We rent trucks to warehouses, and several customers want a stand-on reach truck that drives itself but lets a driver step on and take over. Plan for about 200 a year. Rental units get bumped by strangers and repaired on the customer's floor, so worn parts must come off with hand tools. A flat battery has to change from either side without a crane, and the truck must run on 48 V like the rest of the fleet.

It carries 1,500 kg at a 500 mm load centre, lifts 7.2 m and reaches 570 mm. Pallets are 800 x 1,200 and 1,000 x 1,200 mm; forks hang to ISO 2328 class 2A. With the mast drawn in, an 800 mm wide pallet must still come straight off the floor. Aisles are 3.5 m. Doors are 3.6 m high and 1.35 m wide, and the first 2 m of lift must stay under that height. I want full lift, loaded, within 45 s, travel at 2 m/s or better, and a short 5% ramp with a load. Floors are dry but worn: allow 15 mm difference in height under the rear wheels. Keep it under 3.7 t empty, battery included, for upper floors. It mustn't tip with the full load reached out at the top. People walk these aisles, so it has to see them and stop. Brakes to ISO 6292, overhead guard to ISO 6055.

We're a plate and welding shop with a good lathe department. We have no foundry, and no machine that can mill a whole frame or mast after welding.

# The design

**Where the load stands**

Drawn in, the load's centre is 115 mm ahead of the load axle. Reached out it is 685 mm ahead, so 14.7 kN x 0.685 m = 10.1 kNm tries to lift the tail. That case, at 7.2 m, sizes the ballast, mast and legs. Travel is with the mast drawn in.

**The battery as ballast**

The battery lies across the truck, 1,075 mm behind the load axle. Its 24 lead-acid cells and steel tray weigh about 700 kg and give 7.4 kNm against tipping. A lithium pack would save mass that I would have to put back as steel. The drive unit sits further back, and a slab of about 80 kg fills the space beside the caster.

The battery stands on twelve rollers, with a door and a bolted latch at each side. With door and latch off, the bed is open to either side.

**Two rear wheels that always share**

A caster bolted rigidly to the frame would unload the drive wheel on a worn floor. A sprung caster changes its share as tyres wear. I put both on one welded axle that rocks on a 40 mm shaft under the truck's middle. The drive wheel is 300 mm to one side and the caster 385 mm to the other, so the drive wheel takes 56% of whatever the shaft carries. Stops at ±1.75° allow 685 x tan 1.75° = 21 mm between the wheels. The axle's bores are reamed in line after welding.

**Driving, steering, stopping**

Loaded, the truck weighs about 47 kN. A 5% ramp plus 2% rolling drag takes 3.3 kN, or 565 Nm at the 343 mm wheel. The 6 kW motor and 20.4:1 gearbox give 390 Nm continuously and 1,060 Nm at peak, so the ramp is short-time work.

Turning the wheel at standstill, with about 12 kN on its 130 mm tread, takes roughly 0.6 x 12,000 x 0.0325 = 234 Nm. The steering gearmotor gives 400 Nm through an 18:70 gear pair. A sealed slewing bearing carries the wheel.

A brake on the drive motor alone gives 32 x 20.4 / 0.1715 = 3.8 kN, 8% of the weight. Each load wheel therefore has a 300 Nm spring-applied brake in its hub, adding 4.6 kN. Together that is 18%.

**A 7.2 m mast behind a 3.6 m door**

Rollers and end plates cost about 750 mm of each stage's height. A two-rail mast 3.6 m high would therefore lift about 2 x 2.85 = 5.7 m, which is too little. Three nested rails do it: 2,450 mm at the side cylinders and 1,150 mm at the central one, both doubled by chains, make 7,200 mm. The central cylinder works first and raises the forks 2,300 mm with the mast closed.

Legs and masts share one rolled channel, 150 x 44 x 14 mm. We can't machine welded masts, so shims beside each roller and bronze-tipped screws at the mast heads take up the side play.

With about 265 kg of carriage and forks, the central cylinder needs 2 x 1,765 x 9.81 = 35 kN and has 50 kN at 16 MPa. The side cylinders need about 42 kN and have 51 kN. Each mast chain pulls 9.7 kN. The sheaves run on full-complement roller bearings and have hardened treads.

**Reach, tilt and side shift**

The mast stands on a carriage with four rollers in the legs' channels. Stopping 2.7 t of mast and load at 18% takes 4.8 kN; the 50 mm reach cylinder pulls 18.5 kN.

The forks tilt about a 60 mm bar. The load's moment there is 14.7 x 0.608 = 8.9 kNm, and the forks add less than 1. Two 45 mm cylinders, 270 mm below, hold 13.7 kNm. Sliding on lined bushes under 71 kN at a friction of 0.08 takes 5.7 kN, against the electric screw's 8 kN.

**Legs around a pallet**

The gap between the channels is 814 mm, which admits an 800 mm pallet. Wider ones are lifted over the legs. An estimated 20 kN at a load wheel bends the leg's root with 18 kNm, or about 107 MPa in the 15 and 10 mm upright plates alone. Top and floor plates close the leg to a box against twist.

**Eyes, controls and lines**

A safety scanner on the rear bumper watches for people and a lidar on the guard navigates; the truck travels body first. Fork-tip sensors look the other way, but only straight ahead of each fork, so forks-first travel is held to 0.3 m/s. The stop button, the contact edge and, in automatic mode, the scanner drop the main contactor. The brakes then fall in and the valves shut.

Five hoses run from the valve block to the mast. They and the mast's cables hang in loops before the front wall to follow the reach. Those for the moving masts climb through clamps and run over pulleys beside the chain sheaves.

**How it is made at 200 a year**

Most pieces are laser-cut S355 or S235 plate, welded and painted: flat blanks need no tools of their own. Rails are sawn. Hubs, studs and sheaves are turned. The drive plate is the one plate with milled bearing and motor seats, and it is small enough for a single set-up. Console and dashboard are thermoformed ABS with drafted walls. Only the display pod and handwheel justify injection moulds. Grommets are die-cut rubber. Forks, cylinders, motors, gearbox, bearings, caster and controls are bought.

The guard's bars are sized for 5 kN standing anywhere on the frame, ahead of the drop test. The seven main slats stand 142 mm apart and are 10 mm thick, and two braces split the outer gaps, so none is wider than 132 mm.

**Assembly and service**

Weld and paint the frame, then fit the load wheels. Lift in the rear axle and push in its shaft. The drive unit is built on the bench and enters through the rear door opening, before the pump and tank. Battery, controls and guard follow. The nested masts roll into the legs from the front, and two bolted stops close the channels. In service the rear door lifts off its hinges, and a load wheel comes off with a hand puller, since its bearings are a light press on the axle, once its cap, nut and three rotor screws are out.

**Check against the brief**

- 1,500 kg, 7.2 m lift, 570 mm reach, 48 V: met by stroke, cylinder force and 24 cells of 2 V. The mast's strength at full height, and its sway, which carries the load further out, have yet to be worked out.
- Tipping: to be tested. I estimate 7 kN left on the tail with the load reached out at the top, and tipping on a slope of about 6%. High reaching belongs on level floors.
- Pallets and class 2A forks: met by size; an 800 mm wide pallet has only 7 mm a side between the legs, and needs the forks in their inner notches, 380 mm apart. Whether the truck steers in that straight by itself is to be tested; if not, the legs must stand wider.
- Aisle: met, 3.15 m for the worst pallet, 1,000 mm wide and 1,200 mm deep (1.99 m tail radius + 0.96 m to the load's corner + 0.2 m clearance).
- Doors: met, 3,200 mm high and 1,188 mm wide over the bumper.
- First 2 m of lift under 3.6 m: met. The backrest is at 3,245 mm after the full 2,300 mm.
- Lift time: met, 7,200 / 180 = 40 s.
- Speed: met body first, 2.36 m/s. Missed forks first, 0.3 m/s, until a scanner covers that side. Safety scanners must be added at the load end, with a view past the legs and a carried pallet; their places, and stopping from 2 m/s that way, have to be worked out.
- Ramp: met, 565 of 1,060 Nm.
- Floor: met, 21 mm against 15, which leaves 6 mm for uneven tyre wear.
- Mass: about 3.3 t by estimate; to be weighed.
- ISO 6292: 18% against 15.8% asked at 8.5 km/h; stopping to be tested, since the drive wheel needs a friction of 0.46 forks first.
- ISO 6055: gaps met; drop test to be done.
- Seeing people and stopping: missed forks first, for want of those scanners; body first, to be tested with the full safety circuit.
- Driving itself, with a driver taking over: lidar, computer, key switch and dead-man pedal are in the model; the software isn't, and the change-over needs a trial.
- Battery from either side: met to the right, onto a roller table 306 mm high; the opening leaves 56 mm over the tray for the plug. To the left, hoses cross 17 mm above the tray, so the 40 mm thick plug must trail behind it; to be tested.
- Hand-tool repair: met for whole load wheels, doors and fork stops; missed for welded roller studs. The drive wheel, caster, mast rollers and chains are bolted or clipped on, but their removal on a customer's floor isn't shown and must be tried. A tyre band needs a press, so two spare load wheels of 20 kg each, with band and bearings fitted, come with every truck: a worn band leaves the floor with its wheel and is renewed in your shop. Bolted studs would have to lie flush in the masts' 14 mm webs: may a damaged stud wait for your welders?

The thinnest margin is under the front reach rollers, where I estimate contact pressure within 1% of what the channel bears. That is too close for an estimate: it must be worked out with the load's jolts, and the tracks made of harder steel if it fails. Those tracks need inspection early in the first rentals.

The model below has no load-end scanners, bolted studs, spare wheels or roller table. The scanners, the sums for mast and reach tracks, and your answer on the studs hold up its release.

design.py (build123d, millimetres) builds the pieces and their assembly, and ends with product, the parts list, where each made piece names the folder of its shop programs. Its other words: bodies: what moves as one, the first standing still; joins: how the copies of a body hold; joints: a tree, each at 0 in the pose drawn; stops: copies that meet at the end of a range; loops: pins that close a linkage; couples: gears, screws, belts and cables; rolls: how it runs on the floor; cables: drawn only; order: each copy with the way it comes from, and how far; show: about six seconds of the product at work; along: threaded on before the wire is fixed; carries: the load of its use; yearly: how many are made in a year; spec: the ratings, loads, sizes and flows of such a product; drives: what moves each axis; tools: tool points with their payload; unit: two parts of one bought reducer or screw. Part 1 of 6:

FILE: design.py
"""Autonomous stand-on reach truck: 1500 kg at 500 mm, triplex mast of 7200 lift, 570 reach, 48 V.

x runs toward the forks, y to the truck's left, z up. Plates of a weldment are sketched from the truck's datum, so that
mating plates share their named sizes; all other pieces are built round their own axis or seat.
"""

import math
from functools import cache

from build123d import *


# ---------------------------------------------------------------- sizes: chassis
HALF = 570  # half the width
SILL, DECK, DECK_T = 70, 278, 12
SKIRT_T, SKIRT_X = 10, 300
REAR = [(125, -HALF, 90), (-15, 0, 1780), (125, HALF, 90)]  # corners of the tail in plan, with their radii
AXLE_X, WHEELBASE = 1815, 1460
WHEEL_R, WHEEL_W, HUB_R, CAP_R = 130, 100, 105, 73
TYRE_FIT = 0.09  # as bought, the band is 0.3 tight and stretches onto the hub
BULK_X, FRONT_X, BULK_T = 555, 925, 10  # rear face of the bulkhead, front face of the front wall
BAY_X0, BAY_X1 = BULK_X + BULK_T, FRONT_X - BULK_T
CROSS_T, WEB_T, TOP_T, LUG_T = 20, 15, 8, 15
LEG_Y = 451  # inner face of a leg's web
LEG_TOP = [(FRONT_X, DECK), (1640, DECK, 20), (1750, 300, 28), (1925, 300, 85), (1958, 185)]
LEG_HOLES = [(645 + 104 * k, 122) for k in range(10)]
RAIL_W, RAIL_H, RAIL_T = 150, 44, 14  # one rolled channel for legs and masts; flanges as thick as the web
TRACK_X, TRACK_L, TRACK_Z = 690, 1260, 175
STOP_X, STOP_PITCH = 1931, 60
HOSE_NOTCH, DECK_WINDOW, CROSS_HOLE_D, SKIRT_HOLE_D = (392, 484, 68, 120, 6), (121, 144, 426, 474, 8), 50, 24
HOSE_HOLE, LEAD_HOLE, DECK_LEAD_YS = (78, 190), (410, 226), (512, 542)  # ways through the cross plate and round the drive wheel
*REACH_HOSES, PEDAL_LEAD = [(x, HOSE_HOLE[0]) for x in (410, 440, 468)]
BUMPER_Z, BUMPER_T, EDGE_W = 82, 8, 24
BUMPER = [(285, -HALF - EDGE_W), (-130, -HALF - EDGE_W, 200), (-130, HALF + EDGE_W, 200), (285, HALF + EDGE_W)]
BUMPER_SCREWS = [(x, s * y) for x, y in ((15, 100), (36, 290)) for s in (1, -1)]
SCANNER, SCANNER_PITCH, HOOD_T = (12, 390), 60, 3
CASTER, CASTER_R, CASTER_W, TRAIL = (300, -385), 89, 73, 45
CASTER_BOLTS = [(x, y) for x in (-70, 70) for y in (-55, 55)]
PEDAL, PEDAL_PITCH = (270, -60), 60
WEIGHT_T, WEIGHT_YS, CASTER_ROOM, WEIGHT_SCREWS = 200, (-295, -72), 168, [(235, -165), (355, -130), (475, -110), (475, -255)]
WHEEL_BRAKE_R, WHEEL_BRAKE_W, WHEEL_BRAKE_SEAT, POCKET_R, POCKET_Z = 90, 50, 38, (54, 92), 56
BRAKE_LEAD_Z, BRAKE_SADDLE_X, BRAKE_LEAD_HOLE = 140, AXLE_X - WHEEL_R - 25, (612, 245)

# ---------------------------------------------------------------- sizes: body
WALL_T, PART_T, DOOR_T, SHELF_T = 6, 5, 2.5, 6
INSIDE = HALF - WALL_T
HATCH_Z, SHELF_Z, HATCH_Y, HATCH_T = 1062, 1072, 557, 3
HATCH_KNOBS, HATCH_TONGUES, HANDLE = [(636, 1026), (850, 1026)], (640, 840), (752, 851)
TONGUE, TOE, SHELF_LIP = 10, (940, 450), 1012
BAY_VENTS = [(y, z) for y in (*range(-390, 31, 30), *range(230, 471, 30)) for z in (340, 1038)]  # 125 cm2 of inlet and of outlet for the battery's gas
GILL_X, GILL_PITCH, VENT_W = 622, 42, 11  # narrower than a finger
CONSOLE_Z, CONSOLE_ROLL, CARRIER_T = 1230, 12.5, 5
CONSOLE = Pos(0, 0, CONSOLE_Z) * Rot(CONSOLE_ROLL, 0, 0)
CONSOLE_TOP = CONSOLE_Z + INSIDE * math.tan(math.radians(CONSOLE_ROLL))
CONSOLE_RIM = [(564, 0, 14), (38, 0, 14), (38, 220, 1500), (125, 584, 90), (564, 584, 14)]
CONSOLE_H, SKIN, DASH_SKIN, SKIN_DRAFT, MOULD_T = 22, 3.5, 3.4, 5, 3  # both covers are formed from 4 sheet; the dashboard is drawn deeper
TRIM = 0.1  # room for the trimmed rim and the free face of a formed cover
CONSOLE_WELLS = [(100, 85), (500, 85), (175, 535), (500, 535)]
CARRIER_SCREWS = [(150, 34), (450, 34), (540, 250), (540, 360)]
HANDWHEEL, KNOB, POD, POD_SCREW, KEY_SWITCH = (300, 110), (32, -40), (325, 360), (146, 72), (115, 335)
DASH_Z, DASH_PITCH, DASH_T, DASH_H = 1352, 9, 6, 32
DASH = Pos(BAY_X0, 0, DASH_Z) * Rot(0, DASH_PITCH, 0)
DASH_LOW = DASH_Z - (BAY_X1 - BAY_X0) * math.tan(math.radians(DASH_PITCH))
DASH_RIM = [(10, 500, 30), (346, 500, 20), (346, -500, 20), (246, -500, 20), (246, -284, 20), (10, -284, 30)]
DASH_WELLS = [(45, 215), (310, 215), (45, -240), (310, -240)]
DASH_REAR_SCREWS, DASH_FRONT_SCREWS = [(-120, 1212), (-420, 1212)], [(y, 1256) for y in (-400, 0, 400)]
DASH_GAP, DASH_WINDOW = 3, (62, 292, -266, 440, 20)  # under the dashboard, a hand reaches the fuses and the isolator's studs
PLINTH, PLINTH_H, BEZEL_T = (152, 12), 58, 3
LEVERS = [(PLINTH[0], 125 - 75 * k) for k in range(4)]
BUTTONS = [(PLINTH[0] - 52, y) for y in (88, -42, -82)]  # horn, side shift left and right
BEZEL_SCREWS = [(PLINTH[0] + x, PLINTH[1] + y) for x in (-62, 62) for y in (-135, 135)]
ISOLATOR, ISOLATOR_PITCH, ISOLATOR_STEM = (294, -340), 56, 84
PART_Y = 60
PARTITION = [(PART_Y, DECK), (PART_Y, 870, 6), (0, 1060, 11), (0, CONSOLE_Z, 11), (54, CONSOLE_Z + 54 * math.tan(math.radians(CONSOLE_ROLL)))]
HINGE, HINGE_Z, LOCK, STILE_W, STILE_T = (465, HALF + 6), (420, 1130), (150, 824), 60, 10
SEAL_X, SEAL_W, SEAL_T, SEAL_SCREWS = 42, 21, 3, [(55, z) for z in (305, 385)]
POST_Y, POST_T, POST_BOLTS = 508, 25, (1170, 1220, 1270)
ROOF_Z, ROOF_T, ROOF_BAR_T, ROOF_BAR_H, ROOF_FRONT, ROOF_FRAME_T, ROOF_REAR_H = 2296, 6, 10, 55, 812, 15, 45
ROOF_Y = POST_Y - ROOF_FRAME_T  # inner face of a side bar
ROOF_SCREWS = [(x, z) for x in (590, 745) for z in (2256, 2280)]
SLAT_L, SLAT_H, SLAT_Y, SLAT_FAN = 494, 40, [142 * k for k in range(-3, 4)], 2 / 3  # no opening is over 132 wide; ISO 6055 allows 150
ROOF_BOW = [(360, ROOF_Y), *[(ROOF_FRONT - ROOF_BAR_T - SLAT_L, y, 1850) for y in (188, -188)], (360, -ROOF_Y)]  # front face of the rear bar
BRACE_X, BRACE_L, BRACE_LAP, BRACE_ANGLE = 598, 270, 70, 20
LIDAR = (216, 0)

# ---------------------------------------------------------------- sizes: drive unit
DRIVE = (AXLE_X - WHEELBASE, 300)
DRIVE_R, DRIVE_W, WELL_R = 171.5, 130, 200
GEAR_OFFSET, HELICAL_RATIO, BEVEL_RATIO = 105, 3.4, 6
MODULE, RING_TEETH, PINION_TEETH, BACKLASH = 4, 70, 18, 0.2
RING_Z, RING_W, PINION_Z, PINION_W, PINION_BORE, KEY_W = 420, 25, 417, 32, 22, 6
STEER_ANGLE, STEER_R = 160, MODULE * (RING_TEETH + PINION_TEETH) / 2
SLEW_Z, SLEW_H, SLEW_IN_R, SLEW_OUT_R = RING_Z + RING_W, 42, 85, 119
SLEW_D, SLEW_BORE, SLEW_SINK, RING_SPIGOT, MOTOR_PILOT, STEER_PILOT = 260, 140, 5, 4, 130, 60  # H7 seats, with 0.04 of play
SLEW_SEAT_D = SLEW_D + 0.1  # too wide to bore: milled, with 0.14 of play
PLATE_Z, PLATE_T, PLATE_TOOLING = SLEW_Z + SLEW_H - SLEW_SINK, 25, [(480, 150), (500, 420), (255, 435), (230, 150)]
PLATE_TOP = PLATE_Z + PLATE_T
MOTOR_H, MOTOR_BOLT_R, BRAKE_H, STEER_H = 293, 118, 55, 225
PUMP, PUMP_Z, PUMP_TURN, PUMP_MOUNT_R, MOUNT_H, PUMP_MOTOR_H = (180, 190), 790, 30, 108, 20, 310
PUMP_FEET, BRACKET_X, BRACKET_T, RIB_Y = [(108, 125), (108, 185)], 66, 8, (89, 215)
TANK_X, TANK_Y, TANK_W, TANK_Z, TANK_TOP, TANK_T, LID_T = 298, 190, 365, 902, 1130, 3, 8  # holds 18 l, of which the cylinders take 12
TANK_SCREWS, FILTER, BREATHER, SUCTION = [(y, 1156) for y in (215, 330, 440)], (385, 508), (495, 500), (335, 932)
RETURN_D, RETURN_DEPTH = 22, 195  # the filter's outlet tube ends under the oil with every cylinder out
VALVE, VALVE_W, HORN = (135, 780), 130, (420, 780)
PRESSURE_SENSOR, PRESSURE_SENSOR_L, VALVE_T = (47, 10), 40, 75
PORT_ROWS = (494, 522)  # the five hoses leave the block in two staggered rows, 35 apart
VALVE_SCREWS = [(y, z) for y in (-35, 35) for z in (-60, 60)]

# ---------------------------------------------------------------- sizes: rear axle
# Drive unit and caster stand on one axle that rocks under the truck's middle. They share the tail's load in a fixed ratio, whatever
# the load, the floor or the tyres' wear, and both load wheels bear alike. Its stops leave 21 between the two wheels' heights.
PIVOT, PIVOT_D, PIVOT_PLAY, PIVOT_BORE, PIVOT_WALL, SWING = (0, 105), 40, 0.1, 44, 20, 1.75  # the chrome takes 0.04 of the play
AXLE_T, AXLE_GAP, PIVOT_BUSH_L, PIVOT_FLANGE_D, PIVOT_FLANGE_T = 25, 2.5, 26, 53, 2
HANGER_XS = (2 * DRIVE[0] - BAY_X0, BAY_X0 - AXLE_T)  # rear faces, as for the cheeks
CHEEK_XS = (HANGER_XS[0] + AXLE_T + AXLE_GAP, HANGER_XS[1] - AXLE_GAP - AXLE_T)
AXLE_INSIDE, AXLE_LOW, AXLE_TOP, BRIDGE_T = (CHEEK_XS[0] + AXLE_T, CHEEK_XS[1]), PIVOT[1] - PIVOT_D / 2 - PIVOT_WALL, 245, 20
BRIDGE_YS, UPRIGHT_YS, AXLE_WEB_Y, AXLE_WEB_T = (CASTER[1] - 80, CASTER[1] + 80), (94, 230), 102, 10
AXLE_WINDOW = (-38, 94, TRACK_Z - 34, TRACK_Z + 34, 10)  # for the reach cylinder and its hose
PLATE_SCREW_YS, PLATE_DOWEL_Y, PLATE_DOWEL, DOWEL_DEPTH = (122, 182, 214), 152, (6, 24), 17
AXLE_STOP_YS, AXLE_STOP_SCREWS = (312, 432), [(y, 545) for y in (325, 360, 395)]

# ---------------------------------------------------------------- sizes: reach carriage and mast
REACH, STAGE_LIFT, RAM_LIFT = 570, 2450, 1150  # fork lift 2 x (2450 + 1150) = 7200
MAST_X, MAST_GAP = 1180, 3
MAST_BACK = MAST_X - RAIL_W / 2
OUTER_Y, MIDDLE_Y, INNER_Y, CARRIAGE_Y = (384 - k * (RAIL_H + MAST_GAP) for k in range(4))  # outer face of each web
OUTER_Z, OUTER_TOP, STAGE_Z, STAGE_TOP = 95, 3145, 100, 3175
SIDE_T, THICK = 20, 25
REACH_ROLLERS, STAGE_ROLLERS, CARRIAGE_ROLLERS = (720, 1280), (180, 630), (240, 610)
STUD_HOLE, STUD_COLLAR, STUD_BEVEL, SHIM_T, ROLLER_Z, ROLLER_W = 60, 68, 10, 2, 4, 20
TRACK_ENDS = (STAGE_ROLLERS[1] + STAGE_LIFT, CARRIAGE_ROLLERS[1] + 2 * RAM_LIFT)  # where a stage's and the carriage's upper rollers end their run
OVERRUN = 15  # from there to the mast stops
WEAR_Z, WEAR_PLAY, WEAR_THREAD = (TRACK_ENDS[0] + 33, TRACK_ENDS[0] + 52), 0.3, 18  # above the track, so that no roller crosses their holes
SWITCH_L, SWITCH_OUT, SWITCH_GAP, SWITCH_H, SWITCH_T, VANE_T, VANE_Z = 70, 38, 4, 60, 8, 6, 700  # the lift's reference switches
CARRIAGE_TOP, MAST_SWITCH_Y, FREE_SWITCH_Y = 670, -60, 22 - CARRIAGE_Y
SWITCH_LOOP_Y, SWITCH_LOOP_LOW, SWITCH_LOOP_TOP = -95, 680, 1235  # the mast switch's lead hangs in a loop for the reach
MAST_CAP_T, GUARD_T, GUARD_SCREW_Y, GUARD_EDGE, GUARD_WASHER = 45, 5, 330, 12, (6.4, 18, 1.6)
REACH_PINS, REACH_BEAM_X, LUG_Y, PIN_D = (120, 905), 995, 32, 25
TIE_T, TIE_H, FOOT_TIE_H = 15, 100, 120
OUTER_TIE_X, MIDDLE_TIE_X = 1033, 1052
OUTER_TIES, MIDDLE_TIES, INNER_TIES = (450, 1180, 1425, 1880), (300, 1000), (1200, 3075)
CLAMP_Z, MAST_CLAMP_Z, HEAD_TIE_X, HEAD_TIE_Z = (1230, 2130), 455, MAST_BACK - MAST_GAP - THICK, 3095
CLAMP_H, CLAMP_COVER_T, CLAMP_SEAT = 40, 3, 22
FOOT_TIE_X, FREE_Z = MAST_BACK + TIE_T - THICK, STAGE_Z + THICK
TUBE, TUBE_D, TUBE_L, HEAD_T = (886, 3146), 60.3, 820, 15
RAM_Y, RAM_D, RAM_Z, RAM_TOP, PORT_Z, COLLAR_Z, BLEED_Z, HOLDER_Z = 450, 64, 333, 3140, 353, 378, 3000, 3060
PIPE_X, PIPE_D, PIPE_L = 1082, 25, 425
SHEAVE, SHEAVE_R, CHAIN_Y, PULLEY_Y, HOSE_PITCH, HOSE_D, LINE_D = (1015, 3040), 70, 273, 229, 26, 14, 10
SHEAVE_W, CHEEK_Y, ANCHOR_Z, GUIDE_Z, LUG_Z, CHAIN_H = 34, 297, 2735, 2650, 200, 15
KEEPER_T, KEEPER_OVER = 4, CHAIN_H / 2 + 3  # a chain keeper stands 3 clear of its chain
FREE_D, FREE_TOP, CROSSHEAD_Z, SMALL_R, FREE_CHAIN_Y = 76, 1490, 1560, 45, 58
SMALL_PULLEY_R, SMALL_PULLEY_Y, SMALL_PITCH, SHEAVE_LIP, PULLEY_DISH = 52, 92, 18, 3, 6
TWIN_L, TWIN_W, TWIN_H, TWIN_PITCH, TWIN_UP = 36, 30, 27, 20, 25  # twin clamps on the inner tie keep the lines taut over the crosshead
BEARING_5006 = (30, 55, 34)  # full complement of rollers: about 65 kN static, against the 19.4 of a laden mast chain
SHEAVE_FIT, TREAD_CORNER = 0.024, 1  # a sheave's interference on that bearing, and the radius beside its tread
BEARING_6308 = (40, 90, 23)
SCREEN_Z, SCREEN_W, SCREEN_H, SCREEN_PLATE_T = 1770, 730, 480, 4
VESA = [(y, z) for y in (-100, 100) for z in (-50, 50)]  # VESA 200 x 100
SCREEN_BOLTS = [(y, OUTER_TIES[2] + TIE_H / 2) for y in (-150, 150)]
WIRE_PITCH = 84  # screws of a draw-wire encoder
REACH_WIRE, LIFT_WIRE, FREE_WIRE = (-210, 190), (-120, 160), (164, 600)

# ---------------------------------------------------------------- sizes: fork carriage
# The rated load puts 71 kN on the shifter's four PTFE-lined bushes, 15 MPa: at a friction of 0.08 it takes 5.7 kN to move
BAR_X, BAR_Z, BAR_D, BAR_HALF, BUSH_D, BAR_PLAY = 1322, (155, 425), 60, 378, 65, 0.12  # the chrome takes 0.04 of the play
BEAM_X, BEAM_Z, TOOLING_HOLES = 1245, (205, 550), [(1220, 340), (1220, 510)]
BLOCK_Y, BLOCK_Z, BLOCK_TOP, BLOCK_SCREWS = 96, 225, 325, (15, 50)  # where hoses and cable end on the carriage
TILT_X, TILT_Y, TILT_D, TILT_LUG_Y, ARM_Y, END_Y = 1150, 172, 55, 120, 202, 300
TILT_BACK, TILT_DOWN, SHIFT = 5, 3, 50
SHIFT_Z, SHIFT_SCREWS = 270, (-35, 60)
FORK_X, FORK_Y, FORK_Z, FORK_T, FORK_W, FORK_L = 1390, 330, 10, 40, 100, 1070
PLATE_HALF, CLASS2_Z, CLASS2_H, LIP = 402, FORK_Z + 76, 407, 16  # ISO 2328 class 2A carriage
FORK_PLATE_X = FORK_X - LIP
FORK_STOPS = [(s * (FORK_Y + FORK_W / 2 + 10), 300) for s in (1, -1)]
CAMERA_Z, CAMERA_PITCH, PALLET_SENSOR, PALLET_SENSOR_L, PALLET_SENSOR_BACK = 120, 70, (-85, 120), 53, 8
TIP_SENSOR_Z, TIP_SENSOR_L, TIP_SENSOR_IN, TIP_NOTCH = 33, 35, 15, (22, 20)  # the notch takes a 13 socket for the lock nut
SENSOR_PITCH, SENSOR_HOLE = 1, 18.5  # barrel sensors to IEC 60947-5-2: M8x1 and M18x1
BACKREST = [(-455, 600), (-455, 868, 20), (-250, 945, 20), (250, 945, 20), (455, 868, 20), (455, 600)]
HOOP_T, GRID_T, GRID_SCREWS = 8, 15, [(y, 444) for y in (-80, 0, 80)]

# ---------------------------------------------------------------- sizes: electrics
PANEL_T, FOOT_T = 10, 6
PANEL_TOP = SHELF_Z + PANEL_T
PANEL_SCREWS = [(x, y) for x in (592, 888) for y in (-482, 482)]
UNITS = {  # x, y, length, width, height
    "Traction controller": (665, 325, 155, 212, 75),
    "Pump controller": (668, 85, 165, 232, 98),
    "Steering controller": (835, 345, 120, 165, 52),
    "Converter": (835, 155, 110, 180, 55),
    "Contactor": (640, -95, 70, 100, 100),
    "Main fuse": (640, -200, 50, 90, 36),
    "Branch fuses": (712, -145, 44, 160, 30),
    "Computer": (665, -360, 160, 200, 70),
    "Safety controller": (835, -295, 100, 100, 90),
    "Network switch": (835, -180, 90, 76, 55),
    "Mast terminal": (835, -398, 100, 72, 40),
    "Fan": (740, 466, 120, 56, 110),
}
BOARD, BOARD_L, BOARD_W, BOARD_T, STANDOFF = (835, -35), 100, 160, 1.6, 10
BOARD_HOLES = [(x, y) for x in (-44, 44) for y in (-74, 74)]
BOARD_PLUGS = {
    "supply": (-24, 70), "enable": (-21, 52), "valves": (-28, 36), "horn": (-7, 52), "fan": (26, 72), "safety": (8, -46), "mast": (30, -46), "handwheel": (-38, -28),
    "travel lever": (39, 12), "lift lever": (39, -2), "reach lever": (39, -16), "tilt lever": (39, -30),
    "controllers": (-38, -44), "computer": (-38, -56), "display": (0, -70), "reach": (15, -60), "lift": (36, -60),
    "pressure": (-42, -15), "horn button": (5, 52), "shift left": (23, -22), "shift right": (23, -34),
}
PLUG, PLUG_PITCH, PLUG_FLANGE, MAST_HOLE, HOSE_Z, LANE_Z = (-465, 1115), 84, 7, (-120, 1165), 1030, 1205
HOSE_WINDOW, HOSE_YS, GROMMET_T = (80, 188, HOSE_Z - 25, HOSE_Z + 25, 8), [93 + 21 * k for k in range(5)], 6
POWER_WINDOW, HARNESS_WINDOW, LEAD_WINDOW = (72, 166, 1148, 1202, 8), (246, 478, 1182, 1234, 8), (-505, -425, 1003, 1053, 12)
MAST_LEADS = [(-135, 1165, 7), (-115, 1148, 5), (-135, 1148, 5), (-115, 1180, LINE_D)]  # y, z and diameter: screen, lift encoder, lift switch, hybrid cable
BATTERY_X, BATTERY_L, BATTERY_W, BATTERY_H = 740, 330, 950, 700
CELL_L, CELL_W, CELL_H = 158, 78, 660  # BS traction cell, 4 plates
BED_X, BED_W, BED_H, BED_L, BED_AXIS, BED_ROLLER_D = 140, 20, 25, BATTERY_W + 2, 15, 26  # the roller bed on which the battery runs out to either side
BED_YS, BATTERY_LIFT, TAB_W, TAB_T, LATCH_T = [170 * (k - 2.5) for k in range(6)], BED_AXIS + BED_ROLLER_D / 2, 170, 8, 8

# ---------------------------------------------------------------- standard parts
PITCH = {3: 0.5, 4: 0.7, 5: 0.8, 6: 1, 8: 1.25, 10: 1.5, 12: 1.75, 16: 2, 18: 1.5, 19: 1, 20: 1.5, 30: 1.5}
CLEAR = {3: 3.4, 4: 4.5, 5: 5.5, 6: 6.6, 8: 9, 10: 11, 12: 13.5, 16: 17.5}
SOCKET_HEAD = {3: (5.5, 2.5), 4: (7, 3), 5: (8.5, 4), 6: (10, 5), 8: (13, 6), 10: (16, 8), 12: (18, 10), 16: (24, 14)}
BUTTON_HEAD = {4: (7.6, 2.5), 5: (9.5, 3), 6: (10.5, 4), 8: (14, 5), 10: (17.5, 6)}
CIRCLIP = {25: (23.9, 1.2, 31), 45: (42.5, 1.75, 53)}  # DIN 471: groove, thickness, outside
CAP, BUTTON, SUNK, GRUB = "ISO4762", "ISO7380", "ISO10642", "ISO4026"
SCREWS = {  # all go in with medium threadlocker, which also seals those in the tank's lid
    "Hub cap screw": (SUNK, 5, 14), "Caster screw": (SUNK, 12, 35), "Bumper screw": (CAP, 8, 20), "Scanner screw": (CAP, 5, 20),
    "Pedal screw": (CAP, 5, 20), "Stop screw": (BUTTON, 10, 30), "Wheel bolt": (CAP, 12, 30), "Ring gear screw": (CAP, 10, 65),
    "Slewing screw": (CAP, 10, 40), "Motor screw": (CAP, 10, 30), "Brake screw": (CAP, 6, 65), "Encoder screw": (CAP, 4, 12),
    "Gearmotor screw": (CAP, 8, 25), "Pinion screw": (CAP, 8, 20), "Bracket screw": (CAP, 8, 20), "Mount screw": (CAP, 8, 20),
    "Pump screw": (CAP, 10, 30), "Tank screw": (CAP, 8, 12), "Filter screw": (CAP, 6, 14), "Valve screw": (BUTTON, 8, 25),
    "Panel screw": (CAP, 6, 16), "Unit screw": (CAP, 5, 14), "Board screw": (CAP, 3, 6), "Plug screw": (CAP, 6, 16),
    "Battery bolt": (CAP, 10, 25), "Handle screw": (BUTTON, 5, 8), "Carrier screw": (BUTTON, 5, 10), "Sensor screw": (BUTTON, 5, 12),
    "Console screw": (BUTTON, 5, 10), "Dash screw": (BUTTON, 5, 10), "Dash plate screw": (BUTTON, 6, 16), "Lever screw": (BUTTON, 4, 12),
    "Isolator screw": (BUTTON, 5, 16), "Handwheel screw": (BUTTON, 5, 12), "Post bolt": (CAP, 12, 30), "Roof screw": (BUTTON, 10, 40),
    "Lidar screw": (CAP, 6, 16), "Ram screw": (BUTTON, 10, 45), "Rod screw": (BUTTON, 10, 60), "Clamp screw": (CAP, 6, 55),
    "Screen bolt": (BUTTON, 8, 16), "Screen screw": (BUTTON, 6, 12), "Wire encoder screw": (CAP, 6, 16), "Bar screw": (GRUB, 10, 25),
    "Actuator screw": (CAP, 8, 35), "Shift screw": (CAP, 12, 40), "Backrest screw": (SUNK, 10, 30), "Camera screw": (CAP, 5, 25),
    "Pulley screw": (CAP, 10, 20), "Bezel screw": (BUTTON, 4, 12), "Mast clamp screw": (CAP, 6, 30), "Block screw": (CAP, 6, 50),
    "Weight screw": (SUNK, 12, 35), "Wheel brake screw": (CAP, 8, 50), "Brake rotor screw": (SUNK, 8, 60), "Axle stop screw": (BUTTON, 10, 30),
    "Dash carrying screw": (BUTTON, 6, 20), "Mast guard screw": (BUTTON, 6, 16), "Fork stop screw": (CAP, 10, 16), "Drive plate screw": (CAP, 12, 50),
    "Pivot screw": (GRUB, 10, 25), "Keeper screw": (CAP, 6, 16), "Seal screw": (BUTTON, 5, 8), "Bleed screw": (GRUB, 8, 8),
}

X, Y, Z = Vector(1, 0, 0), Vector(0, 1, 0), Vector(0, 0, 1)
CUT = Mode.SUBTRACT
SIDES = (1, -1)  # left, right


# ---------------------------------------------------------------- sketch and feature helpers
def shifted(points, inset, closed=False):
    """The corners (u, v[, radius]) of a line that runs inset to the right of the given one."""
    out, last = [], len(points) - 1
    for k, p in enumerate(points):
        here = Vector(p[:2])
        ways = [(here - Vector(points[k - 1][:2])).normalized()] if closed or k else []
        ways += [(Vector(points[k - last][:2]) - here).normalized()] if closed or k < last else []
        a, b = ways[0], ways[-1]
        q = here + Vector(a.Y + b.Y, -a.X - b.X) * (inset / (1 + a.dot(b)))
        out.append((q.X, q.Y, *(r + inset * math.copysign(1, a.cross(b).Z) for r in p[2:])))
    return out


def course(points, closed=False):
    """A wire through the corners (u, v[, radius]), with an arc at each one that has a radius."""
    edges, first, last = [], None, None
    for k, p in enumerate(points):
        start = end = here = Vector(p[:2])
        if len(p) > 2:
            a, b = ((Vector(q[:2]) - here).normalized() for q in (points[k - 1], points[(k + 1) % len(points)]))
            reach = p[2] / math.tan(math.radians(a.get_angle(b)) / 2)
            start, end = here + a * reach, here + b * reach
        if k and (start - last).length > 1e-6:
            edges.append(Edge.make_line(last, start))
        if len(p) > 2:
            edges.append(Edge.make_tangent_arc(start, -a, end))
        first, last = first if k else start, end
    if closed and (first - last).length > 1e-6:
        edges.append(Edge.make_line(last, first))
    return Wire(edges)


def area(points):
    clockwise = sum(p[0] * q[1] - p[1] * q[0] for p, q in zip(points, points[1:] + points[:1])) < 0
    return Face(course(points[::-1] if clockwise else points, True))


def outline(points, mode=Mode.ADD):
    add(area(points), mode=mode)


def strip(points, thickness):
    """The section of a bent sheet whose one face follows the corners."""
    outline(points + shifted(points, thickness)[::-1])


def box(u0, u1, v0, v1, radius=0):
    """Corners of a rectangle, clockwise."""
    return [(u, v, radius)[: 3 if radius else 2] for u, v in ((u0, v0), (u0, v1), (u1, v1), (u1, v0))]


def mirrored(points):
    """An outline that is symmetric in its first coordinate, from its positive half."""
    return points + [(-p[0], *p[1:]) for p in points[::-1]]


def holes(d, points, mode=CUT):
    with Locations(*points):
        Circle(d / 2, mode=mode)


def ring(radius, count, start=0, about=(0, 0)):
    turns = [math.radians(start + 360 * k / count) for k in range(count)]
    return [(about[0] + radius * math.cos(a), about[1] + radius * math.sin(a)) for a in turns]


def moved(points, by):
    return [(p[0] + by[0], p[1] + by[1]) for p in points]


def pair(pitch, about=(0, 0), start=0):
    return ring(pitch / 2, 2, start, about)


def swung(point, angle):
    """A point (y, z), turned about the rear axle's pivot."""
    q = (Vector(point) - Vector(PIVOT)).rotate(Axis.Z, angle) + Vector(PIVOT)
    return q.X, q.Y


def block(x0, x1, y0, y1, z0, z1, mode=Mode.ADD):
    add(Solid.make_box(x1 - x0, y1 - y0, z1 - z0, Plane((x0, y0, z0))), mode=mode)


def rod(d, a, b, mode=Mode.ADD):
    a, b = Vector(a), Vector(b)
    add(Solid.make_cylinder(d / 2, (b - a).length, Plane(a, z_dir=b - a)), mode=mode)


def posts(d, points, z0, z1, mode=Mode.ADD):
    add([Solid.make_cylinder(d / 2, z1 - z0, Plane((x, y, z0))) for x, y in points], mode=mode)


def disc(d, z0, z1, mode=Mode.ADD):
    posts(d, [(0, 0)], z0, z1, mode)


def taps(d, points, z0, z1, frame=Location()):
    """Threads (d, mouth, end) along z of a frame."""
    return [(d, (frame * Pos(x, y, z0)).position, (frame * Pos(x, y, z1)).position) for x, y in points]


def tap(threads):
    """Tapped holes, their core hole three pitches deeper."""
    for d, a, b in threads:
        rod(d, a, b, CUT)
        rod(round(d - PITCH[d] + 0.01, 1), b, b + (b - a).normalized() * 3 * PITCH[d], CUT)


def countersink(d, points, z, way=1):
    """Seats for ISO 10642 heads in the face at z, which looks along way."""
    add([Solid.make_cone(1.12 * d, 0, 1.12 * d, Plane((x, y, z), z_dir=(0, 0, -way))) for x, y in points], mode=CUT)


def blind_hole(d, depth, mouth, way):
    """A drilled hole, so deep at its point, in a face that looks along way."""
    add(aim(mouth, way) * Solid.revolve(turned([(0, -depth), (d / 2, 0.3 * d - depth), (d / 2, 1), (0, 1)]), 360, Axis.Z), mode=CUT)


def turned(points):
    """The half section (radius, z) of a round piece, to revolve about z."""
    return Plane.XZ * area(points)


def groove(d, z):
    """Half section of the groove for a DIN 471 circlip on a shaft of d, from z upward."""
    root, width, _ = CIRCLIP[d]
    return [(d / 2, z), (root / 2, z), (root / 2, z + width + 0.1), (d / 2, z + width + 0.1)]


def relief(d, z):
    """Half section of the undercut in which a thread runs out, from the shoulder at z upward."""
    root = d / 2 - 0.75 * PITCH[d]
    return [(root, z), (root, z + 2 * PITCH[d]), (d / 2, z + 2 * PITCH[d])]


def mound(points, inset, height, edge, base=0):
    """A drafted, round-edged rise of a thermoformed cover, inset from its outer face."""
    solid = Solid.extrude_taper(Pos(0, 0, base) * area(shifted(points, inset, True)), (0, 0, height - inset - base), SKIN_DRAFT)
    return solid.fillet(edge - inset, solid.edges().group_by(Axis.Z)[-1])


def wells(points, inset, height, skin):
    """Sunk screw seats of a thermoformed cover."""
    side = shifted([(0, skin), (12, skin, 1.5), (18, height, skin + 1.5), (24, height)], inset)
    well = Solid.revolve(turned([*side, (24, height + 1), (0, height + 1)]), 360, Axis.Z)
    add([Pos(x, y) * well for x, y in points], mode=CUT)


def involute(teeth):
    """Outline of a hobbed spur gear of 20 degrees, a tooth on +x."""
    pitch, flank, corner, step = MODULE * teeth / 2, math.radians(20), 0.2 * MODULE, 2 * math.pi / teeth
    base, tip, deep = pitch * math.cos(flank), pitch + MODULE, 1.25 * MODULE - corner
    land = (math.pi * MODULE / 2 + BACKLASH) / 2 - deep * math.tan(flank) - corner / math.cos(flank)
    side = []  # radius, and angle from the tooth's middle
    for slope in map(math.radians, (90, 60, 42, 30, 23)):  # the root, as the hob's corner leaves it
        u, v = deep / math.tan(slope) + corner * math.cos(slope), pitch - deep - corner * math.sin(slope)
        side.append((math.hypot(u, v), step / 2 - math.atan2(u, v) + (deep / math.tan(slope) - land) / pitch))
    roll = lambda r: math.sqrt((r / base) ** 2 - 1) - math.acos(base / r)
    for r in (pitch + MODULE * k / 3 for k in range(-1, 4)):
        side.append((r, (math.pi * MODULE / 2 - BACKLASH) / (2 * pitch) + roll(pitch) - roll(r)))
    at, edges = lambda r, a: Vector(r * math.cos(a), r * math.sin(a)), []
    for a in (k * step for k in range(teeth)):
        up, down = [at(r, a - half) for r, half in side], [at(r, a + half) for r, half in side[::-1]]
        edges += [Edge.make_spline(up), Edge.make_three_point_arc(up[-1], at(tip, a), down[0]), Edge.make_spline(down)]
        edges.append(Edge.make_three_point_arc(down[-1], at(side[0][0], a + step / 2), at(side[0][0], a + step - side[0][1])))
    return Face(Wire(edges))


# ---------------------------------------------------------------- places
def aim(point, way, x=None):
    return Location(Plane(Vector(point), x_dir=x or (Y if abs(Vector(way).X) > 0.9 else X), z_dir=way))


def lengthwise(y):
    """For a plate sketched in x and z, with its left face at y."""
    return aim((0, y, 0), -Y)


def crosswise(x):
    """For a plate sketched in y and z, with its rear face at x."""
    return aim((x, 0, 0), X)


def both_sides(y, thickness, x=0, z=0):
    """Left and right place of a lengthwise plate whose inner face is y from the middle."""
    return [Pos(x, 0, z) * lengthwise(y + thickness), Pos(x, 0, z) * lengthwise(-y)]


def both_levels(z, thickness, x=0, y=0):
    """Left and right place of a level plate; the right one is turned over."""
    return [Pos(x, y, z), Pos(x, -y, z + thickness) * Rot(180, 0, 0)]


def outward(x, y, z):
    """Left and right place of a piece whose axis points away from the middle."""
    return [aim((x, s * y, z), Y * s) for s in SIDES]


def inward(x, y, z):
    return [aim((x, s * y, z), Y * -s) for s in SIDES]


def on(frame, points, z=0, flip=False):
    """Places at points of a frame, along its z or against it."""
    return [frame * Pos(x, y, z) * Rot(180 * flip, 0, 0) for x, y in points]


FLOOR = Location()
STEER = ring(STEER_R, 1, STEER_ANGLE, DRIVE)[0]
SLEW_IN, SLEW_OUT = ring(SLEW_IN_R, 8, STEER_ANGLE), ring(SLEW_OUT_R, 8, STEER_ANGLE + 22.5)
MOTOR_BOLTS, GEARMOTOR_BOLTS = ring(MOTOR_BOLT_R, 4, STEER_ANGLE + 45), ring(62, 4, STEER_ANGLE + 45)
WHEEL_BOLTS, BRAKE_BOLTS, ENCODER_BOLTS = ring(45, 5, 90), ring(72, 3, 90), pair(68)
PUMP_MOUNTS, PUMP_BOLTS, FILTER_BOLTS = ring(PUMP_MOUNT_R, 3, 105), pair(106, start=PUMP_TURN), pair(96)
CAP_SCREWS, SENSOR_SCREWS, LIDAR_SCREWS, LEVER_SCREWS = ring(61, 3, 90), ring(27, 3, 90), ring(40, 3), pair(42)
WHEEL_BRAKE_BOLTS, ROTOR_BOLTS = [ring(81, 1, angle)[0] for angle in (-20, 50, 130, 200)], ring(63, 3, 30)
BOW_R = REAR[1][2]
BOW_X = REAR[1][0] + BOW_R / math.cos(math.atan2(REAR[0][0] - REAR[1][0], HALF))  # centre of the tail's bow
LOCK_WAY = Vector(math.sqrt(BOW_R**2 - LOCK[0] ** 2), -LOCK[0], 0) / BOW_R
LOCK_SEAT = aim(Vector(BOW_X, 0, LOCK[1]) - LOCK_WAY * BOW_R, LOCK_WAY, Z.cross(LOCK_WAY))
SCANNER_SCREWS = pair(SCANNER_PITCH, (-12, 0), 90)


def unit_screws(name):
    """Mounting holes of an electrical unit: four in the large ones, two in the others."""
    _, _, length, width, _ = UNITS[name]
    corners = [(s * (length / 2 - 8), t * (width / 2 - 8)) for s, t in ((1, 1), (-1, -1), (1, -1), (-1, 1))]
    return corners if width > 200 else corners[:2]


UNIT_SCREWS = [p for name, unit in UNITS.items() for p in moved(unit_screws(name), unit)]


# ---------------------------------------------------------------- chassis
def footprint(front, inset=0):
    return shifted([(front + inset, -HALF), *REAR, (front + inset, HALF)], inset, True)


def make_deck():
    with BuildPart() as p:
        with BuildSketch():
            outline(footprint(FRONT_X, SKIRT_T))
            holes(2 * WELL_R, [DRIVE])
            outline(box(CHEEK_XS[0] - 5, CHEEK_XS[1] + AXLE_T + 5, UPRIGHT_YS[0] - 10, DRIVE[1], 10), CUT)
            holes(30, moved(CASTER_BOLTS, CASTER))  # the caster's screws come out through these
            holes(CLEAR[12], WEIGHT_SCREWS)
            holes(CLEAR[5], pair(PEDAL_PITCH, PEDAL))
            holes(14, [PEDAL])
            outline(box(*HOSE_NOTCH), CUT)
            outline(box(*DECK_WINDOW), CUT)
            holes(CLEAR[8], PUMP_FEET)
            with Locations(*[(x, s * (HALF - SKIRT_T)) for x in HATCH_TONGUES for s in SIDES]):
                Rectangle(44, 2 * (HATCH_T + 1), mode=CUT)
        extrude(amount=DECK_T)
        countersink(12, WEIGHT_SCREWS, DECK_T)
    return p.part


SKIRT_HOLE = math.asin(462 / BOW_R)


def make_skirt():
    with BuildPart() as p:
        with BuildSketch():
            strip([(SKIRT_X, -HALF), *REAR, (SKIRT_X, HALF)], SKIRT_T)
        extrude(amount=DECK - SILL)
        rod(SKIRT_HOLE_D, *[(BOW_X - r * math.cos(SKIRT_HOLE), r * math.sin(SKIRT_HOLE), 50) for r in (BOW_R + 5, BOW_R - 15)], CUT)  # way for the scanner's and the edge's cables
    return p.part


def make_leg_side():
    with BuildPart() as p:
        with BuildSketch():
            outline([(SKIRT_X, SILL), (SKIRT_X, DECK), LEG_TOP[0], *shifted(LEG_TOP, TOP_T), (AXLE_X, WHEEL_R), (AXLE_X, SILL)])
            holes(2 * WHEEL_R + 6, [(AXLE_X, WHEEL_R)])
            holes(11, LEG_HOLES)
        extrude(amount=SKIRT_T)
    return p.part


def make_leg_web():
    with BuildPart() as p:
        with BuildSketch():
            x, under, top = BAY_X0 + CROSS_T, DECK - DECK_T, shifted(LEG_TOP, TOP_T)
            outline([(x, SILL), (x, under), (FRONT_X, under), *top, (top[-1][0], SILL, 30)])
            holes(50.4, [(AXLE_X, WHEEL_R)])
            holes(8, moved(WHEEL_BRAKE_BOLTS, (AXLE_X, WHEEL_R)))
            holes(20, [BRAKE_LEAD_HOLE])
            with Locations((AXLE_X - WHEEL_R + 10, BRAKE_LEAD_Z)):  # the brake's lead passes behind the wheel
                SlotOverall(100, 16, mode=CUT)
        extrude(amount=WEB_T)
    return p.part


def make_leg_top():
    with BuildPart() as p:
        with BuildSketch():
            strip(LEG_TOP, TOP_T)
        extrude(amount=HALF - LEG_Y)
    return p.part


def make_leg_floor():
    """Closes the leg to a box, against the twist between load wheel and reach roller"""
    with BuildPart() as p:
        with BuildSketch():
            outline(box(BAY_X0 + CROSS_T, AXLE_X - WHEEL_R - 10, LEG_Y + WEB_T, HALF - SKIRT_T))
        extrude(amount=TOP_T)
    return p.part


def channel():
    w, t = RAIL_W / 2, RAIL_T
    return area(mirrored([(w, 0), (w, RAIL_H), (w - t, RAIL_H), (w - t, t)]))


def make_leg_channel():
    with BuildPart() as p:
        extrude(channel(), TRACK_L)
        for x, z in pair(STOP_PITCH, (0, STOP_X - TRACK_X)):
            rod(10, (x, 0, z), (x, RAIL_T, z), CUT)
    return p.part


def make_reach_stop():
    with BuildPart() as p:
        with BuildSketch():
            RectangleRounded(110, 36, 5)
            holes(CLEAR[10], pair(STOP_PITCH))
        extrude(amount=SIDE_T)
    return p.part


def make_cross_plate():
    with BuildPart() as p:
        with BuildSketch():
            outline(box(SKIRT_T - HALF, HALF - SKIRT_T, SILL, DECK - DECK_T))
            outline(box(-LUG_Y, LUG_Y, TRACK_Z - 31, TRACK_Z + 31, 6), CUT)  # the reach cylinder is drawn out through it, eye and all
            holes(CROSS_HOLE_D, [HOSE_HOLE, LEAD_HOLE])
            holes(PIVOT_D + 2, [PIVOT])
            holes(6, pair(WIRE_PITCH, REACH_WIRE))
        extrude(amount=CROSS_T)
    return p.part


def make_keel():
    with BuildPart() as p:
        with BuildSketch():
            skirt = BOW_X - math.sqrt((BOW_R - SKIRT_T) ** 2 - (LUG_Y + LUG_T) ** 2)
            outline(box(skirt, HANGER_XS[0], SILL + 20, DECK - DECK_T))
            holes(PIN_D, [(REACH_PINS[0], TRACK_Z)])
        extrude(amount=LUG_T)
    return p.part


def make_counterweight():
    """Hangs between the rear axle's cheeks, and keeps the tail down when the rated load is reached out at full height"""
    with BuildPart() as p:
        with BuildSketch():
            outline(box(AXLE_INSIDE[0] + 5, AXLE_INSIDE[1] - 5, *WEIGHT_YS, 10))
            holes(2 * CASTER_ROOM, [CASTER])
        extrude(amount=WEIGHT_T)
        tap(taps(12, WEIGHT_SCREWS, WEIGHT_T, WEIGHT_T - 28))
    return p.part


def make_bumper_ledge():
    with BuildPart() as p:
        with BuildSketch():
            outline(footprint(SKIRT_X, -50))
            outline(footprint(SKIRT_X), CUT)
            outline(box(-50, 200, -320, 320), Mode.INTERSECT)
            holes(CLEAR[8], BUMPER_SCREWS)
        extrude(amount=BUMPER_Z - SILL)
    return p.part


def make_bumper_plate():
    with BuildPart() as p:
        with BuildSketch():
            outline(shifted(BUMPER, EDGE_W))
            outline(footprint(SKIRT_X, -1), CUT)
            outline(box(148, SKIRT_X, -HALF, HALF), CUT)
            holes(8, BUMPER_SCREWS)
            holes(CLEAR[5], moved(SCANNER_SCREWS, SCANNER))
        extrude(amount=BUMPER_T)
    return p.part


def make_safety_edge():
    with BuildPart() as p:
        with BuildSketch():
            strip(BUMPER, EDGE_W)
        extrude(amount=28)
        fillet(p.edges().filter_by(Plane.XY).filter_by(lambda e: e.length > 2 * EDGE_W), 7)
    return p.part


def make_scanner_hood():
    with BuildPart() as p:
        with BuildSketch(Plane.XZ):
            strip([(-30, 138), (54, 138, 6), (54, 0, 6), (-40, 0)], HOOD_T)
        extrude(amount=52, both=True)
        posts(CLEAR[5], SCANNER_SCREWS, 0, HOOD_T, CUT)
    return p.part


SCANNER_TAPS = taps(5, SCANNER_SCREWS, 0, 12)

def make_scanner():
    with BuildPart() as p:
        with BuildSketch():
            outline([(48, -50, 6), (-50, -50, 48), (-50, 50, 48), (48, 50, 6)])
        extrude(amount=62)
        block(26, 48, -44, 44, 62, 102)
        disc(92, 102, 124)
        block(0, 48, -44, 44, 102, 124)
        block(-50, -44, -22, 22, 22, 38, CUT)
        tap(SCANNER_TAPS)
    return p.part


def make_scanner_window():
    with BuildPart() as p:
        revolve(turned([(0, 62), (36, 62), (44, 102), (0, 102)]))
        block(26, 50, -50, 50, 62, 102, CUT)
    return p.part


# ---------------------------------------------------------------- load wheels and caster; z = 0 is the leg web's outer face
HUB_Z = HALF - WHEEL_W - LEG_Y - WEB_T
HUB_FACE, HUB_BEARINGS, AXLE_NUT_Z, CAP_T = HUB_Z + WHEEL_W, (14, 57), 80, 5
AXLE_WASHER = (31, 56, 4)  # ISO 7089 M30: gives the nut the inner ring's whole face


def make_stub_axle():
    with BuildPart() as p:
        seat, z = BEARING_6308[0] / 2 + 0.005, HUB_BEARINGS[0]
        revolve(turned([(0, -WEB_T), (24, -WEB_T), (25, 1 - WEB_T), (25, 0), (28, 0), (28, z), (seat, z), (seat, 78), (seat - 1, 79), *relief(30, 79), (15, 92.5), (13.5, 94), (0, 94)]))
    return p.part


def hub_section():
    seat, a, b = BEARING_6308[1] / 2 - 0.012, HUB_BEARINGS[0] + BEARING_6308[2], HUB_BEARINGS[1]
    rim = [(HUB_R - 1, HUB_Z), (HUB_R, HUB_Z + 1), (HUB_R, HUB_FACE - 1), (HUB_R - 1, HUB_FACE)]
    front = [(CAP_R, HUB_FACE), (CAP_R, HUB_FACE - CAP_T), (seat + 1, HUB_FACE - CAP_T), (seat, HUB_FACE - CAP_T - 1)]
    back = [(seat, 13), (seat + 1, 12), (POCKET_R[1], 12), (POCKET_R[1], HUB_Z + 1), (POCKET_R[1] + 1, HUB_Z)]
    return turned([*rim, *front, (seat, b), (40, b), (40, a), (seat, a), *back])


def make_wheel_hub():
    with BuildPart() as p:
        revolve(hub_section())
        revolve(turned(box(*POCKET_R, 0, POCKET_Z)), mode=CUT)  # room for the brake
        posts(CLEAR[8], ROTOR_BOLTS, POCKET_Z, HUB_FACE - CAP_T, CUT)
        countersink(8, ROTOR_BOLTS, HUB_FACE - CAP_T)
        tap(taps(5, CAP_SCREWS, HUB_FACE - CAP_T, HUB_FACE - CAP_T - 12))
    return p.part


DISC_PACK, ROTOR_TAPS = [(72, 14), (75, 14), (75, 34), (72, 34)], taps(8, ROTOR_BOLTS, POCKET_Z, POCKET_Z - 22)


def make_wheel_brake():
    with BuildPart() as p:
        bore = [(r + 0.1, z) for r, z in ((72, 0), *DISC_PACK, (72, WHEEL_BRAKE_W))]
        revolve(turned([*bore, (WHEEL_BRAKE_R - 1, WHEEL_BRAKE_W), (WHEEL_BRAKE_R, WHEEL_BRAKE_W - 1), (WHEEL_BRAKE_R, 0)]))
        posts(CLEAR[8], WHEEL_BRAKE_BOLTS, 0, WHEEL_BRAKE_SEAT, CUT)
        posts(14, WHEEL_BRAKE_BOLTS, WHEEL_BRAKE_SEAT, WHEEL_BRAKE_W, CUT)
    return p.part


def make_wheel_brake_rotor():
    with BuildPart() as p:
        bore = POCKET_R[0] + 0.15
        revolve(turned([(bore, 6), (72, 6), *DISC_PACK, (72, POCKET_Z), (bore + 1, POCKET_Z), (bore, POCKET_Z - 1)]))
        tap(ROTOR_TAPS)
    return p.part


def make_load_tyre():
    with BuildPart() as p:
        bore = HUB_R - TYRE_FIT / 2
        revolve(turned([(bore, HUB_Z), (WHEEL_R, HUB_Z, 8), (WHEEL_R, HUB_FACE, 8), (bore, HUB_FACE)]))
    return p.part


def make_hub_cap():
    with BuildPart() as p:
        revolve(turned([(0, 0), (CAP_R - 0.5, 0), (CAP_R - 0.5, CAP_T), (42, CAP_T), (39, CAP_T + 3), (0, CAP_T + 3)]))
        posts(CLEAR[5], CAP_SCREWS, 0, CAP_T, CUT)
        countersink(5, CAP_SCREWS, CAP_T)
    return p.part


def make_bearing_spacer():
    with BuildPart() as p:
        width = HUB_BEARINGS[1] - HUB_BEARINGS[0] - BEARING_6308[2]
        revolve(turned([(20.2, 0), (25, 0), (25, width), (20.2, width)]))
    return p.part


@cache
def make_bearing_ring(sizes, outer):
    bore, outside, width = sizes
    split = (bore + 0.4 * (outside - bore)) / 2
    with BuildPart() as p:
        race = [(split, 0), (split, 0.3 * width), (split + 3, width / 2), (split, 0.7 * width), (split, width)]
        rim = outside / 2 if outer else bore / 2
        revolve(turned([(rim, 0), *[(r + 0.03 * outer, z) for r, z in race], (rim, width)]))
    return p.part


def make_washer(bore, outside, thickness):
    with BuildPart() as p:
        disc(outside, 0, thickness)
        disc(bore, 0, thickness, CUT)
    return p.part


def make_axle_nut():
    with BuildPart() as p:
        with BuildSketch():
            Circle(22.5)
            Circle(15, mode=CUT)
            with PolarLocations(22.5, 4):
                Rectangle(4, 5, mode=CUT)
        extrude(amount=7)
    return p.part


CASTER_TOP, CASTER_T = AXLE_TOP - BRIDGE_T, 16
CASTER_TAPS = taps(12, CASTER_BOLTS, CASTER_TOP, CASTER_TOP - CASTER_T)


def make_caster_plate():
    with BuildPart() as p:
        with BuildSketch(Plane.XY.offset(CASTER_TOP)):
            RectangleRounded(175, 145, 15)
        extrude(amount=-CASTER_T)
        disc(130, 192, CASTER_TOP - CASTER_T)
        disc(90.1, 192, 200, CUT)
        disc(110.1, 200, 214, CUT)
        tap(CASTER_TAPS)
    return p.part


def make_caster_swivel():
    with BuildPart() as p:
        revolve(turned([(0, 182), (55, 182), (55, 190), (45, 190), (45, 200.05), (55, 200.05), (55, 213.95), (0, 213.95)]))
        with BuildSketch(Plane.XZ):
            outline([(45, 186), (-TRAIL + 25, CASTER_R - 35, 25), (-TRAIL - 38, CASTER_R - 35, 25), (-50, 186)])
            holes(30.1, [(-TRAIL, CASTER_R)])
        extrude(amount=14, both=True)
    return p.part


def make_caster_wheels():
    with BuildPart() as p:
        a, b = 14.2, 14.2 + CASTER_W
        half = [(15, a), (CASTER_R, a, 8), (CASTER_R, b, 8), (62, b), (58, b - 12), (0, b - 12)]
        revolve(turned(half + [(q[0], -q[1], *q[2:]) for q in half[::-1]]))
    return p.part


# ---------------------------------------------------------------- body
def gills(mode):
    for k in range(6):
        x = GILL_X + k * GILL_PITCH
        SlotArc(Edge.make_three_point_arc((x, 1090), (x + 11, 1124), (x + 40, 1152)), VENT_W, mode=mode)


WALL_FRONT = [(BAY_X0, DECK), (BAY_X0, HATCH_Z), (FRONT_X, HATCH_Z), (FRONT_X, DASH_LOW - 2)]


def shaped(path, profile, thickness):
    """A rolled sheet: its outer face stands on path and is trimmed by profile, and its edges are square to it."""
    sheet = Shell.extrude(course(path), (0, 0, 1600))
    faces = [f for face in sheet.faces() for common in [face & profile] if common for f in common.faces()]
    inward = lambda f: -1 if f.normal_at().dot(Vector(600, 0, f.center().Z) - f.center()) < 0 else 1
    return [Solid.thicken(f, inward(f) * thickness) for f in faces]


def make_right_wall():
    with BuildSketch(Plane.XZ) as side:
        outline([(90, DECK), *WALL_FRONT, (498, 1358, 15), (455, 1480, 70), (228, 1480, 60), (90, 1205)])
    with BuildPart() as p:
        add(shaped([(FRONT_X, -HALF), REAR[0], (105.5, -490.6)], Solid.extrude(side.sketch.face(), (0, -700, 0)), WALL_T))
        with BuildSketch(Plane.XZ):
            outline([(218, 1356, 6), (256, 1431, 14), (413, 1434, 18), (413, 1364, 18)])
            gills(Mode.ADD)
        extrude(amount=HALF, mode=CUT)
    return p.part


def make_left_wall():
    with BuildPart() as p:
        with BuildSketch():
            outline([(HINGE[0] + 2, DECK), *WALL_FRONT, (545, CONSOLE_TOP), (HINGE[0] + 2, CONSOLE_TOP)])
            gills(CUT)
        extrude(amount=WALL_T)
    return p.part


def make_bulkhead():
    with BuildPart() as p:
        with BuildSketch():
            outline([(-INSIDE, DECK), (-INSIDE, DASH_Z - 2), (-270, DASH_Z - 2, 30), (-180, CONSOLE_Z, 30), (0, CONSOLE_Z), (INSIDE, CONSOLE_TOP), (INSIDE, DECK)])
            outline(box(*HOSE_WINDOW), CUT)
            outline(box(*POWER_WINDOW), CUT)  # pump motor's cables
            outline(box(*HARNESS_WINDOW), CUT)  # all other cables
            holes(8, [*TANK_SCREWS, HORN])
            holes(CLEAR[8], moved(VALVE_SCREWS, VALVE))
            holes(CLEAR[6], DASH_REAR_SCREWS)
            holes(CLEAR[10], AXLE_STOP_SCREWS)
        extrude(amount=BULK_T)
    return p.part


def make_front_wall():
    with BuildPart() as p:
        with BuildSketch():
            outline(box(-INSIDE, INSIDE, DECK, DASH_LOW - 2))
            outline(box(*HOSE_WINDOW), CUT)
            outline(box(*LEAD_WINDOW), CUT)  # battery leads
            outline(box(PLUG[0] - 31, PLUG[0] + 31, PLUG[1] - 14, PLUG[1] + 14, 10), CUT)
            holes(60, [MAST_HOLE])
            holes(6, pair(PLUG_PITCH, PLUG) + DASH_FRONT_SCREWS)
            with Locations(*BAY_VENTS):
                SlotOverall(50, VENT_W, rotation=90, mode=CUT)
            outline(box(-HALF, 1 - HATCH_Y, 0, TOE[1] + TONGUE + 4), CUT)  # the right door's toe
            holes(CLEAR[12], [(s * (POST_Y + POST_T / 2), z) for s in SIDES for z in POST_BOLTS])
        extrude(amount=BULK_T)
    return p.part


def make_hose_grommet():
    """A knife slits it to each hole, so that it goes over the laid hoses; the slits are not drawn"""
    with BuildPart() as p:
        with BuildSketch():
            outline(shifted(box(*HOSE_WINDOW), -8, True))
            for y, d in zip(HOSE_YS, (HOSE_D, HOSE_D, HOSE_D, LINE_D, LINE_D)):
                holes(d + 0.5, [(y, HOSE_Z)])
        extrude(amount=GROMMET_T)
    return p.part


def make_grommet(window):
    """A rubber frame whose lip keeps cables off a window's edge"""
    with BuildPart() as p:
        with BuildSketch():
            outline(shifted(box(*window), -5, True))
            outline(shifted(box(*window), 3, True), CUT)
        extrude(amount=GROMMET_T)
    return p.part


def make_round_grommet(hole):
    with BuildPart() as p:
        disc(hole + 14, 0, GROMMET_T)
        disc(hole - 5, 0, GROMMET_T, CUT)
    return p.part


def make_notch_grommet():
    with BuildPart() as p:
        with BuildSketch():
            outline(box(HOSE_NOTCH[0] - 20, HOSE_NOTCH[1] + 20, PART_Y + PART_T + 0.5, AXLE_WEB_Y - 11, 5))
            holes(12.5, REACH_HOSES)
            holes(6, [PEDAL_LEAD])
        extrude(amount=GROMMET_T)
    return p.part


def make_cable_saddle():
    with BuildPart() as p:
        block(-14, 14, -7, 7, 0, 2)
        block(-5.5, 5.5, -7, 7, 0, 9)
        block(-3.6, 3.6, -7, 7, 0, 7.1, CUT)
    return p.part


def make_cable_grommet():
    with BuildPart() as p:
        with BuildSketch():
            holes(88, [MAST_HOLE], Mode.ADD)
            for y, z, d in MAST_LEADS:
                holes(d + 1, [(y, z)])
        extrude(amount=GROMMET_T)
    return p.part


LEAD_WAY, SHELF_BEND = (HATCH_KNOBS[0][0] + 16, HATCH_KNOBS[1][0] - 16), 14
